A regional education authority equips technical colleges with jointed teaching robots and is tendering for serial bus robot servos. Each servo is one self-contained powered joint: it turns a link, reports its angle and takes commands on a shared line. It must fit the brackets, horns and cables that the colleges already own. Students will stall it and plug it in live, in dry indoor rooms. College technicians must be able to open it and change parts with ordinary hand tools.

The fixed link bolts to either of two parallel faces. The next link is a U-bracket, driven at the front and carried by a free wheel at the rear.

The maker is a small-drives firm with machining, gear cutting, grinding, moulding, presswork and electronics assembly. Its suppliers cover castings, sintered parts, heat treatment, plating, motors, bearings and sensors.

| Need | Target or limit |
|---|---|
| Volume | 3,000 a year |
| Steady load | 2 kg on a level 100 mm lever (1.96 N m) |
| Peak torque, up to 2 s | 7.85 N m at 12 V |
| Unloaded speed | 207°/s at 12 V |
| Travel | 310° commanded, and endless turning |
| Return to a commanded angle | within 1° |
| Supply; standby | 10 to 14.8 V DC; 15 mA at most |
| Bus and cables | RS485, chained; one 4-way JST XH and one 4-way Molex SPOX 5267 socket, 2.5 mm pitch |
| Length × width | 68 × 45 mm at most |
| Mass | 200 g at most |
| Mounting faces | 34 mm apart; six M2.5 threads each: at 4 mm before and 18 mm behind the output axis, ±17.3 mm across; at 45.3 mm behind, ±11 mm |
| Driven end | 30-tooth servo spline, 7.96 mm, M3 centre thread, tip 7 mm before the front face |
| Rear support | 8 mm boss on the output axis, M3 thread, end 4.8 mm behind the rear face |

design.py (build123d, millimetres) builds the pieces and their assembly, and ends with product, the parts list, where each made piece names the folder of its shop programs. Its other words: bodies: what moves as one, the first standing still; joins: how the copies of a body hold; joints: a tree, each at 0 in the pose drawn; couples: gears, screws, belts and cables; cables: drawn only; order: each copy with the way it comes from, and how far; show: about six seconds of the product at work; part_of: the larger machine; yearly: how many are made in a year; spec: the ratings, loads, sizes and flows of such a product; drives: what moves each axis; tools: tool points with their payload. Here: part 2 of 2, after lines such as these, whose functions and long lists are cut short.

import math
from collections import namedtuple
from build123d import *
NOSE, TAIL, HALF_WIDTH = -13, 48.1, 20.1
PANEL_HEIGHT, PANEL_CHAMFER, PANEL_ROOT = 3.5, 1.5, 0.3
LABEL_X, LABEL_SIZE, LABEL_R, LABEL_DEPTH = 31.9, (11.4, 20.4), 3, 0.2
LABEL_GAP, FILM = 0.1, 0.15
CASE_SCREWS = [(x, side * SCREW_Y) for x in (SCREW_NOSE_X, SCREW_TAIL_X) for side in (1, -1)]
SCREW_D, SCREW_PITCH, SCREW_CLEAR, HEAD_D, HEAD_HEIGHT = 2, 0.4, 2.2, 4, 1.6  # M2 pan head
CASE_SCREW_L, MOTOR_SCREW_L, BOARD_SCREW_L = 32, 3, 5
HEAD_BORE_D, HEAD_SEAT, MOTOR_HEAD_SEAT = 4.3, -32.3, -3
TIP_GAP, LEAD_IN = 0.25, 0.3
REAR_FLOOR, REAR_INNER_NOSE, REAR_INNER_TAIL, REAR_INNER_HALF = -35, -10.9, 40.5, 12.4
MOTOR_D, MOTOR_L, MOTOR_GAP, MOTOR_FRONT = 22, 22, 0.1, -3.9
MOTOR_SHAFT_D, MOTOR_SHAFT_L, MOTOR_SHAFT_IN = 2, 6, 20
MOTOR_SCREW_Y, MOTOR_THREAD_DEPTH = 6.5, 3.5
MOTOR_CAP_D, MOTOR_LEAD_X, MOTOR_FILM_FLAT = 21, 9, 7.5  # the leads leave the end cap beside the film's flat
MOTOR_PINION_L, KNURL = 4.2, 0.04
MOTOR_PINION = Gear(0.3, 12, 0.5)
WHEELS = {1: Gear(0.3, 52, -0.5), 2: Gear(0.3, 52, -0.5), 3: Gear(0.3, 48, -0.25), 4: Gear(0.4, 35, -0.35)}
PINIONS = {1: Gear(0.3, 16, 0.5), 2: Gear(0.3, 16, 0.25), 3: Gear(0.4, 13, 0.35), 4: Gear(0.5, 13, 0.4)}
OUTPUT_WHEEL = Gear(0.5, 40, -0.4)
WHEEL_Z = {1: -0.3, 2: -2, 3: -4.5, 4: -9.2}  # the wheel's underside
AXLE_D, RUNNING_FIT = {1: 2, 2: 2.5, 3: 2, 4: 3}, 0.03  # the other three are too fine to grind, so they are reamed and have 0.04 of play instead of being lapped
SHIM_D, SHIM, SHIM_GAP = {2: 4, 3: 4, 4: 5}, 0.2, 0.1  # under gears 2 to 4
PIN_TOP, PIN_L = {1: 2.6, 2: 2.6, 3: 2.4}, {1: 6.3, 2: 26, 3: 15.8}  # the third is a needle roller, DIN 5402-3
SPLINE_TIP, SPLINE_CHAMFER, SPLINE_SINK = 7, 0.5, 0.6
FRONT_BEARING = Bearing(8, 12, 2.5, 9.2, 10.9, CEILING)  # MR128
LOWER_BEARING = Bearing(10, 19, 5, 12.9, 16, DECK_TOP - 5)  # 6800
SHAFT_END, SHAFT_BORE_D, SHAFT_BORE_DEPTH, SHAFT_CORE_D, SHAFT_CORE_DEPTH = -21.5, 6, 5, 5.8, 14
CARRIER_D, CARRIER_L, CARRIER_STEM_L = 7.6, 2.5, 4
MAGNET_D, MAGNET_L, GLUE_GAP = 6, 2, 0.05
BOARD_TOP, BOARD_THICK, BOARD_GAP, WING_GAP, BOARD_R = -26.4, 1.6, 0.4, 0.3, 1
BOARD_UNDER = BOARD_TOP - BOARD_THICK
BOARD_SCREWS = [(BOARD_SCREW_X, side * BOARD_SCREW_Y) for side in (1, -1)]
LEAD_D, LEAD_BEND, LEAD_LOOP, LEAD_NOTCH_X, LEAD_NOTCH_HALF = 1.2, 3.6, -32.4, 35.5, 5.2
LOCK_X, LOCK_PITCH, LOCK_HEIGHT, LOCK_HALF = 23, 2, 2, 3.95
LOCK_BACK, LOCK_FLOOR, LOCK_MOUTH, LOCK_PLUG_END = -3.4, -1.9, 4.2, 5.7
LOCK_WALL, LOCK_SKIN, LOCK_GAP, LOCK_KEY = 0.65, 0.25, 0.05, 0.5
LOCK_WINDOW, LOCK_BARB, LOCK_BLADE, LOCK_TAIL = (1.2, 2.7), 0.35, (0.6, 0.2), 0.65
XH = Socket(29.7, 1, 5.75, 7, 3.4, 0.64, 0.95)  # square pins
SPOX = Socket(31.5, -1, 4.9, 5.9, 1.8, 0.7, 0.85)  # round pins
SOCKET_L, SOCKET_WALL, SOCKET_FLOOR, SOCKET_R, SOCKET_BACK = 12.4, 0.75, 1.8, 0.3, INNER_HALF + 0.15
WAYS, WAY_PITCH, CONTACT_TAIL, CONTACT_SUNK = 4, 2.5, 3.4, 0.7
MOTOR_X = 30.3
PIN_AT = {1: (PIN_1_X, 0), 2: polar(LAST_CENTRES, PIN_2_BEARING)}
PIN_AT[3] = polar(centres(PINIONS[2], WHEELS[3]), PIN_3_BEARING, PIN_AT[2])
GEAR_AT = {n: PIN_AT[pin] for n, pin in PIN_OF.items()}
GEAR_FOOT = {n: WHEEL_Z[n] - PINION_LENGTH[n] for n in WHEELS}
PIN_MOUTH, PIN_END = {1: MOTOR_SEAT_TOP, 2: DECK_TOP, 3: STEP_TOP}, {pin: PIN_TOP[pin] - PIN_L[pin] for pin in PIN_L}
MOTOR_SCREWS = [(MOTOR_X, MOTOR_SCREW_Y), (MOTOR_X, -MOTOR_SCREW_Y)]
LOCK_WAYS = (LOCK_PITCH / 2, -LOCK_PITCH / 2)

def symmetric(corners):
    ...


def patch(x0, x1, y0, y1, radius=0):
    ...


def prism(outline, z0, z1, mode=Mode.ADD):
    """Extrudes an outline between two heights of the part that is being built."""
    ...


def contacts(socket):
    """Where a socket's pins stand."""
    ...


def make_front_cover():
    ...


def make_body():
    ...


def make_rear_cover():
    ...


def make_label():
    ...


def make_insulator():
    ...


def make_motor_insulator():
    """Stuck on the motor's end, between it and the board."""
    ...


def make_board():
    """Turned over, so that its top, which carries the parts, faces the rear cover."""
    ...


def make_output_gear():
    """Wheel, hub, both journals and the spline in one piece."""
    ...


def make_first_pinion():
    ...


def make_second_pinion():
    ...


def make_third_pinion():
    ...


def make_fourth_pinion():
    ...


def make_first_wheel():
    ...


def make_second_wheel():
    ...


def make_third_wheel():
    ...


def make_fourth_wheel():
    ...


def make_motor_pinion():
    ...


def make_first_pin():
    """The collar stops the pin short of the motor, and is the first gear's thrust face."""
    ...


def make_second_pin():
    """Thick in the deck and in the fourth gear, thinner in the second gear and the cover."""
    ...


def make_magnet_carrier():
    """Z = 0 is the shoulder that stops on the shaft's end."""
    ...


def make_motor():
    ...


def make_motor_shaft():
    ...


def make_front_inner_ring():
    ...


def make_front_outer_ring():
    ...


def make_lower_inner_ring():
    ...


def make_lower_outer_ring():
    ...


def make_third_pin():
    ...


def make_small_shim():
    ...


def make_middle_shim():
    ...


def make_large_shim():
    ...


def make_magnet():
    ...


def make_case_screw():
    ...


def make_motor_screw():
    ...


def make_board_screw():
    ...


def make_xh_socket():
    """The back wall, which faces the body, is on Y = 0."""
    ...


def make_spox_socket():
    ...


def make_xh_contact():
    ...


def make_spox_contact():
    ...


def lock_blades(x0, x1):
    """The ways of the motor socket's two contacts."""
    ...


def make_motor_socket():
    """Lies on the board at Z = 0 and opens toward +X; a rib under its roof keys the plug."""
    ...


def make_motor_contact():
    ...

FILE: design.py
def make_motor_plug():
    """Crimped on the motor's leads; a barb on each side arm catches in the socket's window."""
    half, floor, roof = LOCK_HALF - LOCK_WALL - LOCK_GAP, LOCK_SKIN + LOCK_GAP, LOCK_HEIGHT - LOCK_SKIN - LOCK_GAP
    ramp, catch, key = LOCK_WINDOW[0] + LOCK_GAP, LOCK_WINDOW[1] - LOCK_GAP, LOCK_KEY / 2 + LOCK_GAP
    with BuildPart() as plug:
        prism(symmetric([(LOCK_FLOOR, half - LEAD_IN, 0), (LOCK_FLOOR + LEAD_IN, half, 0), (ramp, half, 0), (catch, half + LOCK_BARB, 0), (catch, half, 0), (LOCK_PLUG_END, half, 0)]), floor, roof)
        prism(patch(LOCK_MOUTH + LOCK_GAP, LOCK_PLUG_END, -half, half), LOCK_GAP, LOCK_HEIGHT)
        for side in (1, -1):
            prism(patch(LOCK_FLOOR + LOCK_WALL, LOCK_PLUG_END, side * (half - LOCK_KEY), side * (half - 2 * LOCK_KEY)), 0, LOCK_HEIGHT, Mode.SUBTRACT)
        prism(patch(LOCK_FLOOR, ramp, -key, key), roof - LOCK_KEY, roof, Mode.SUBTRACT)
        lock_blades(LOCK_FLOOR, ramp)
    return plug.part


SERVO = Location((0, 0, HALF_WIDTH), (90, 0, 0))
AXIS, FRONT, REAR, NOSEWARD, TAILWARD = [0, -1, 0], [0, -1, 0], [0, 1, 0], [-1, 0, 0], [1, 0, 0]


def at(xy, z, turn=0):
    return SERVO * Location((*xy, z), (0, 0, turn))


def point(xy, z):
    return [round(v, 4) for v in at(xy, z).position]


def meshed(pinion, pinion_at, wheel, wheel_at, wheel_turn):
    """The angle at which a pinion's teeth stand in the gaps of its wheel."""
    toward = math.degrees(math.atan2(pinion_at[1] - wheel_at[1], pinion_at[0] - wheel_at[0]))
    return (toward + 180 + 180 / pinion.teeth - (wheel_turn - toward) * wheel.teeth / pinion.teeth) % (360 / pinion.teeth)


TURN = {4: meshed(PINIONS[4], GEAR_AT[4], OUTPUT_WHEEL, (0, 0), 0)}
for n in (3, 2, 1):
    TURN[n] = meshed(PINIONS[n], GEAR_AT[n], WHEELS[n + 1], GEAR_AT[n + 1], TURN[n + 1])
MOTOR_TURN = meshed(MOTOR_PINION, (MOTOR_X, 0), WHEELS[1], GEAR_AT[1], TURN[1])

if __name__ == "__main__":
    origin, motor_at, from_rear = (0, 0), (MOTOR_X, 0), Rot(180, 0, 0)
    case_screw, motor_screw, board_screw = make_case_screw(), make_motor_screw(), make_board_screw()
    xh_contact, spox_contact, motor_contact = make_xh_contact(), make_spox_contact(), make_motor_contact()
    assembly = Compound(children=[
        SERVO * make_body(),  # Body-1
        SERVO * make_front_cover(),  # Front cover-1
        SERVO * make_rear_cover(),  # Rear cover-1
        at(origin, PANEL_HEIGHT - LABEL_DEPTH) * make_label(),  # Label-1
        at(origin, REAR_FLOOR) * make_insulator(),  # Insulator-1
        *[at(xy, HEAD_SEAT) * from_rear * case_screw for xy in CASE_SCREWS],  # Case screw
        at(motor_at, MOTOR_FRONT) * make_motor(),  # Motor-1
        at(motor_at, MOTOR_FRONT) * make_motor_shaft(),  # Motor shaft-1
        at(motor_at, MOTOR_FRONT + MOTOR_SHAFT_L - MOTOR_PINION_L, MOTOR_TURN) * make_motor_pinion(),  # Motor pinion-1
        at(motor_at, MOTOR_FRONT - MOTOR_L - FILM) * make_motor_insulator(),  # Motor insulator-1
        *[at(xy, MOTOR_HEAD_SEAT) * motor_screw for xy in MOTOR_SCREWS],  # Motor screw
        at(PIN_AT[1], 0) * make_first_pin(),  # First pin-1
        at(PIN_AT[2], 0) * make_second_pin(),  # Second pin-1
        at(PIN_AT[3], PIN_END[3]) * make_third_pin(),  # Third pin-1
        at(GEAR_AT[2], GEAR_FOOT[2] - SHIM) * make_middle_shim(),  # Middle shim-1
        at(GEAR_AT[3], GEAR_FOOT[3] - SHIM) * make_small_shim(),  # Small shim-1
        at(GEAR_AT[4], GEAR_FOOT[4] - SHIM) * make_large_shim(),  # Large shim-1
        at(GEAR_AT[1], WHEEL_Z[1], TURN[1]) * make_first_wheel(),  # First wheel-1
        at(GEAR_AT[1], WHEEL_Z[1], TURN[1]) * make_first_pinion(),  # First pinion-1
        at(GEAR_AT[2], WHEEL_Z[2], TURN[2]) * make_second_wheel(),  # Second wheel-1
        at(GEAR_AT[2], WHEEL_Z[2], TURN[2]) * make_second_pinion(),  # Second pinion-1
        at(GEAR_AT[3], WHEEL_Z[3], TURN[3]) * make_third_wheel(),  # Third wheel-1
        at(GEAR_AT[3], WHEEL_Z[3], TURN[3]) * make_third_pinion(),  # Third pinion-1
        at(GEAR_AT[4], WHEEL_Z[4], TURN[4]) * make_fourth_wheel(),  # Fourth wheel-1
        at(GEAR_AT[4], WHEEL_Z[4], TURN[4]) * make_fourth_pinion(),  # Fourth pinion-1
        SERVO * make_output_gear(),  # Output gear-1
        at(origin, FRONT_BEARING.z) * make_front_inner_ring(),  # Front inner ring-1
        at(origin, FRONT_BEARING.z) * make_front_outer_ring(),  # Front outer ring-1
        at(origin, LOWER_BEARING.z) * make_lower_inner_ring(),  # Lower inner ring-1
        at(origin, LOWER_BEARING.z) * make_lower_outer_ring(),  # Lower outer ring-1
        at(origin, SHAFT_END) * make_magnet_carrier(),  # Magnet carrier-1
        at(origin, SHAFT_END - CARRIER_L) * make_magnet(),  # Magnet-1
        at(origin, BOARD_TOP) * from_rear * make_board(),  # Board-1
        *[at(xy, BOARD_UNDER) * from_rear * board_screw for xy in BOARD_SCREWS],  # Board screw
        at((XH.x, SOCKET_BACK), BOARD_TOP) * make_xh_socket(),  # XH socket-1
        *[at(xy, BOARD_TOP) * xh_contact for xy in contacts(XH)],  # XH contact
        at((SPOX.x, -SOCKET_BACK), BOARD_TOP) * make_spox_socket(),  # SPOX socket-1
        *[at(xy, BOARD_TOP) * spox_contact for xy in contacts(SPOX)],  # SPOX contact
        at((LOCK_X, 0), BOARD_UNDER) * from_rear * make_motor_socket(),  # Motor socket-1
        *[at((LOCK_X, y), BOARD_UNDER) * from_rear * motor_contact for y in LOCK_WAYS],  # Motor contact
        at((LOCK_X, 0), BOARD_UNDER) * from_rear * make_motor_plug(),  # Motor plug-1
    ])

NAMES = {1: "First", 2: "Second", 3: "Third", 4: "Fourth"}
SHIMS = {2: "Middle", 3: "Small", 4: "Large"}
RED = "#c8232f anodised aluminium"
MOTOR = "coreless motor 22 x 22, 12 V 24 W, 13000 rpm, 7.5 A and 0.06 N m at stall, shaft 2 with knurled end, two leads AWG 22"
LOCK_HEADER = "Molex Pico-Lock header 205338-0002, 2 ways, 2.0 pitch, 6.5 A"
GREASE = "synthetic lithium-complex EP gear grease with MoS2, NLGI 2"
XH_HEADER, SPOX_HEADER = "JST XH header B4B-XH-A, 4 ways, 2.5 pitch", "Molex SPOX header 5267-04A, 4 ways, 2.5 pitch"


def lead(y, finish):
    """A motor lead: from the end cap through the board's notch, and in a slack loop to the plug."""
    x = MOTOR_X + MOTOR_LEAD_X
    return {"d": LEAD_D, "finish": finish, "through": [
        ["case", point((x, y), MOTOR_FRONT - MOTOR_L), REAR],
        ["case", point((x, y), LEAD_LOOP + LEAD_BEND), REAR],
        ["case", point((x - LEAD_BEND, y), LEAD_LOOP), NOSEWARD],
        ["case", point((LOCK_X + LOCK_PLUG_END, y), BOARD_UNDER - LOCK_HEIGHT / 2), NOSEWARD],
    ]}


def copies(name, count):
    return [f"{name}-{k + 1}" for k in range(count)]


def put(names, way, travel):
    return {"put": names, "from": way, "travel": travel}


product = {
    "name": "Serial bus robot servo",
    "yearly": 3000,
    "part_of": "robot",
    "pieces": {
        "Body": {"folder": "body", "material": "aluminium 6061-T6", "finish": RED},
        "Front cover": {"folder": "front_cover", "material": "aluminium 6061-T6", "finish": RED},
        "Rear cover": {"folder": "rear_cover", "material": "aluminium 6061-T6", "finish": RED},
        "Label": {"folder": "label", "material": "PET", "finish": "black plastic"},
        "Insulator": {"folder": "insulator", "material": "PET", "finish": "white plastic"},
        "Motor insulator": {"folder": "motor_insulator", "material": "PET", "finish": "white plastic"},
        "Board": {"folder": "board", "material": "FR4", "finish": "green plastic"},
        "Output gear": {"folder": "output_gear", "material": "case-hardening steel 16MnCr5", "finish": "nickel"},
        **{f"{name} pin": {"folder": f"{name.lower()}_pin", "material": "bearing steel 100Cr6", "finish": "ground steel"} for name in ("First", "Second")},
        "Motor pinion": {"folder": "motor_pinion", "material": "alloy steel 42CrMo4", "finish": "steel"},
        **{f"{name} {kind}": {"folder": f"{name.lower()}_{kind}", "material": "case-hardening steel 16MnCr5", "finish": "blackened steel"} for name in NAMES.values() for kind in ("wheel", "pinion")},
        "Magnet carrier": {"folder": "magnet_carrier", "material": "brass C360", "finish": "brass"},
        "Motor": {"bought": MOTOR, "material": "steel", "finish": "blackened steel", "grams": 38.5,
                  "threads": [{"male": False, "d": SCREW_D, "pitch": SCREW_PITCH, "from": [0, y, 0], "to": [0, y, -MOTOR_THREAD_DEPTH]} for _, y in MOTOR_SCREWS]},
        "Motor shaft": {"bought": MOTOR, "material": "steel", "finish": "steel", "grams": 0.6},
        **{f"Front {ring} ring": {"bought": "ball bearing MR128, 8 x 12 x 2.5, open, greased", "material": "bearing steel 100Cr6", "finish": "steel", "grams": grams} for ring, grams in (("inner", 0.3), ("outer", 0.5))},
        **{f"Lower {ring} ring": {"bought": "BEARING 6800", "grams": grams} for ring, grams in (("inner", 1.8), ("outer", 3.5))},
        "Third pin": {"bought": f"needle roller {AXLE_D[3]} x {PIN_L[3]}, hardened and ground, DIN 5402-3, gauge -8/-10", "material": "bearing steel 100Cr6", "finish": "ground steel"},
        **{f"{name} shim": {"bought": f"thrust shim {AXLE_D[n] + SHIM_GAP:g} x {SHIM_D[n]} x {SHIM}", "material": "phosphor bronze", "finish": "bronze"} for n, name in SHIMS.items()},
        "Magnet": {"bought": f"MAGNET {MAGNET_D}x{MAGNET_L}"},  # magnetised across its diameter
        "Case screw": {"bought": f"pan head screw M2 x {CASE_SCREW_L}, cross recess, DIN 7985", "material": "stainless steel 304", "finish": "stainless steel",
                       "threads": [{"male": True, "d": SCREW_D, "pitch": SCREW_PITCH, "from": [0, 0, 0], "to": [0, 0, -CASE_SCREW_L]}]},
        "Motor screw": {"bought": f"ISO7045 M2x{MOTOR_SCREW_L}"},
        "Board screw": {"bought": f"ISO7045 M2x{BOARD_SCREW_L}"},
        "XH socket": {"bought": XH_HEADER, "material": "PA6", "finish": "white plastic", "grams": 0.25},
        "XH contact": {"bought": XH_HEADER, "material": "brass C260", "finish": "tin", "grams": 0.03},
        "SPOX socket": {"bought": SPOX_HEADER, "material": "PA6", "finish": "#ddd3bb plastic", "grams": 0.2},
        "SPOX contact": {"bought": SPOX_HEADER, "material": "brass C260", "finish": "tin", "grams": 0.03},
        "Motor socket": {"bought": LOCK_HEADER, "material": "PA6", "finish": "black plastic", "grams": 0.12},
        "Motor contact": {"bought": LOCK_HEADER, "material": "phosphor bronze", "finish": "tin", "grams": 0.01},
        "Motor plug": {"bought": "Molex Pico-Lock plug 205341-0202 with crimp terminals, 2 ways, 2.0 pitch, 6.5 A", "material": "PA6", "finish": "black plastic", "grams": 0.1},
    },
    "bodies": {
        "case": ["Body-1"],
        "output": ["Output gear-1", "Front inner ring-1", "Lower inner ring-1", "Magnet carrier-1", "Magnet-1"],
        **{f"gear {n}": [f"{name} wheel-1", f"{name} pinion-1"] for n, name in NAMES.items()},
        "rotor": ["Motor shaft-1", "Motor pinion-1"],
    },
    "joins": [
        *[[f"{name} wheel-1", f"{name} pinion-1", "weld"] for name in NAMES.values()],  # pressed on soft, then laser-welded round the stub and hardened as one; no bead is drawn
        *[[f"{NAMES[pin]} pin-1", "Body-1", "press"] for pin in PIN_AT],
        ["Motor pinion-1", "Motor shaft-1", "press"],  # flush: the flat ram stops on the shaft's end
        ["Front inner ring-1", "Output gear-1", "press"],
        ["Lower inner ring-1", "Output gear-1", "press"],
        ["Magnet carrier-1", "Output gear-1", "glue"],  # retaining compound: a press would swell the journal round it
        ["Magnet-1", "Magnet carrier-1", "glue"],
        ["Label-1", "Front cover-1", "glue"],
        ["Insulator-1", "Rear cover-1", "glue"],
        ["Motor insulator-1", "Motor-1", "glue"],
        *[[contact, "Board-1", "solder"] for contact in copies("XH contact", WAYS) + copies("SPOX contact", WAYS) + copies("Motor contact", 2)],
        ["Motor plug-1", "Motor socket-1", "snap"],
    ],
    "joints": [
        # No stop: 310 degrees are commanded in position mode, and multi-turn mode runs on without end
        {"name": "output", "type": "hinge", "on": "case", "moves": "output", "at": point((0, 0), 0), "axis": AXIS, "range": [-180, 180]},
        *[{"name": f"gear {n}", "type": "hinge", "on": "case", "moves": f"gear {n}", "at": point(GEAR_AT[n], WHEEL_Z[n]), "axis": AXIS} for n in (4, 3, 2, 1)],
        {"name": "rotor", "type": "hinge", "on": "case", "moves": "rotor", "at": point((MOTOR_X, 0), MOTOR_FRONT), "axis": AXIS},
    ],
    "couples": [
        {"follows": "gear 4", "drive": "output", "ratio": -OUTPUT_WHEEL.teeth / PINIONS[4].teeth, "between": ["Fourth pinion-1", "Output gear-1"]},
        *[{"follows": f"gear {n}", "drive": f"gear {n + 1}", "ratio": -WHEELS[n + 1].teeth / PINIONS[n].teeth, "between": [f"{NAMES[n]} pinion-1", f"{NAMES[n + 1]} wheel-1"]} for n in (3, 2, 1)],
        {"follows": "rotor", "drive": "gear 1", "ratio": -WHEELS[1].teeth / MOTOR_PINION.teeth, "between": ["Motor pinion-1", "First wheel-1"]},
    ],
    # 350 : 1, greased, at 58% gives the rated torque at 1.1 A and the peak at 4.5 A, and 216 degrees a second at the bridge's highest duty.
    # The controller reads the motor's current both ways, and holds it to 4.6 A when driving and 1.8 A when braking; comparators cut the bridge at 5.5 A.
    "drives": [{"joint": "output", "by": ["Motor-1", "Motor shaft-1"], "rated": 1.96, "peak": 7.85, "speed": 207, "brake": False}],
    "tools": [{"on": "Output gear-1", "at": point((0, 0), SPLINE_TIP), "payload_kg": 2}],  # the rated torque on the user's lever of 100, which is not drawn
    # Rails: VIN, 10 to 14.8 V, passes from socket to socket (pin 1 ground, 2 supply, 3 and 4 RS485), and through an 8 A fuse to VBUS, which has the
    #   surge diode and 144 uF. A wrong polarity or a shorted bridge blows the fuse. The copper bears the 7.5 A of an unlimited stall.
    #   The sockets bear 3 A for good: the controller keeps duty x current under that (0.9 A at the rated torque and full speed, 2.8 A in a stall),
    #   and cuts a stall back after 2 s. Servos that are chained on one feed share those 3 A.
    # Logic: 3.3 V, 9 mA on standby (30 while it moves, 50 while it sends), from the board's regulator, for controller with crystal, transceiver, current amplifier and angle chip.
    # Bus: both RS485 lines of both sockets are clamped to ground by a TVS array (SM712, -7 to +12 V) ahead of the transceiver.
    # Motor: the board's bridge of four N-MOSFETs (12 A), under two interlocked gate drivers with dead time, which leave it open in reset;
    #   through the shunt, the motor socket and plug (6.5 A), and the red and the black lead.
    # Angle sensor: 12 bits, on the board, under the magnet; on standby it polls every 20 ms, and the controller runs at 8 MHz.
    # Thermistor: on the board, at the bridge. No brake and no fan.
    # Stop: the robot's stop button cuts VIN outside the servo.
    "cables": [lead(LOCK_WAYS[0], "red rubber"), lead(LOCK_WAYS[1], "black rubber")],
    # Each compound gear comes to the line welded and hardened, and the motor with its plug crimped on. The bearings are pressed on by their inner rings.
    # Pins, bores, thrust faces and all teeth get 0.6 g of GREASE as the gears go in, and every screw medium thread lock; neither is drawn
    "order": [
        {"put": ["Body-1"]},
        put([f"{NAMES[pin]} pin-1" for pin in PIN_AT], FRONT, 30),
        {"group": "motor", "steps": [{"put": ["Motor-1", "Motor shaft-1"]}, put(["Motor pinion-1"], FRONT, 10), put(["Motor insulator-1"], REAR, 5)]},
        put(["@motor"], REAR, 40),
        put(copies("Motor screw", 2), FRONT, 10),
        {"group": "shaft", "steps": [{"put": ["Output gear-1"]}, put(["Lower outer ring-1", "Lower inner ring-1"], REAR, 10), put(["Magnet carrier-1"], REAR, 10), put(["Magnet-1"], REAR, 10)]},
        put(["@shaft"], FRONT, 30),
        *[step for n in (4, 3, 2, 1) for step in (
            *([put([f"{SHIMS[n]} shim-1"], FRONT, 25)] if n in SHIMS else []),
            {"group": f"gear {n}", "steps": [{"put": [f"{NAMES[n]} pinion-1"]}, put([f"{NAMES[n]} wheel-1"], FRONT, 8)]},
            put([f"@gear {n}"], FRONT, 25),
        )],
        put(["Front inner ring-1", "Front outer ring-1"], FRONT, 12),
        put(["Front cover-1"], FRONT, 15),
        {"group": "electronics", "steps": [
            {"put": ["Board-1"]},
            put(["Motor socket-1", *copies("Motor contact", 2)], REAR, 5),
            put(["XH socket-1", *copies("XH contact", WAYS)], FRONT, 8),
            put(["SPOX socket-1", *copies("SPOX contact", WAYS)], FRONT, 8),
        ]},
        put(["@electronics"], REAR, 15),
        put(copies("Board screw", 2), REAR, 10),
        put(["Motor plug-1"], TAILWARD, 7),
        {"group": "back", "steps": [{"put": ["Rear cover-1"]}, put(["Insulator-1"], FRONT, 15)]},
        put(["@back"], REAR, 15),
        put(copies("Case screw", 4), REAR, 35),
        put(["Label-1"], FRONT, 5),
    ],
    "show": [
        {"move": {"output": 155}, "seconds": 1.2},
        {"move": {"output": -155}, "seconds": 2.3},
        {"move": {"output": -60}, "seconds": 0.8},
        {"move": {"output": 60}, "seconds": 1},
        {"move": {"output": 0}, "seconds": 0.7},
    ],
    "spec": {
        "grams": 162,
        "volts": 12,
        "loads": [{"joint": "output", "newton_metres": 7.85}],
    },
}
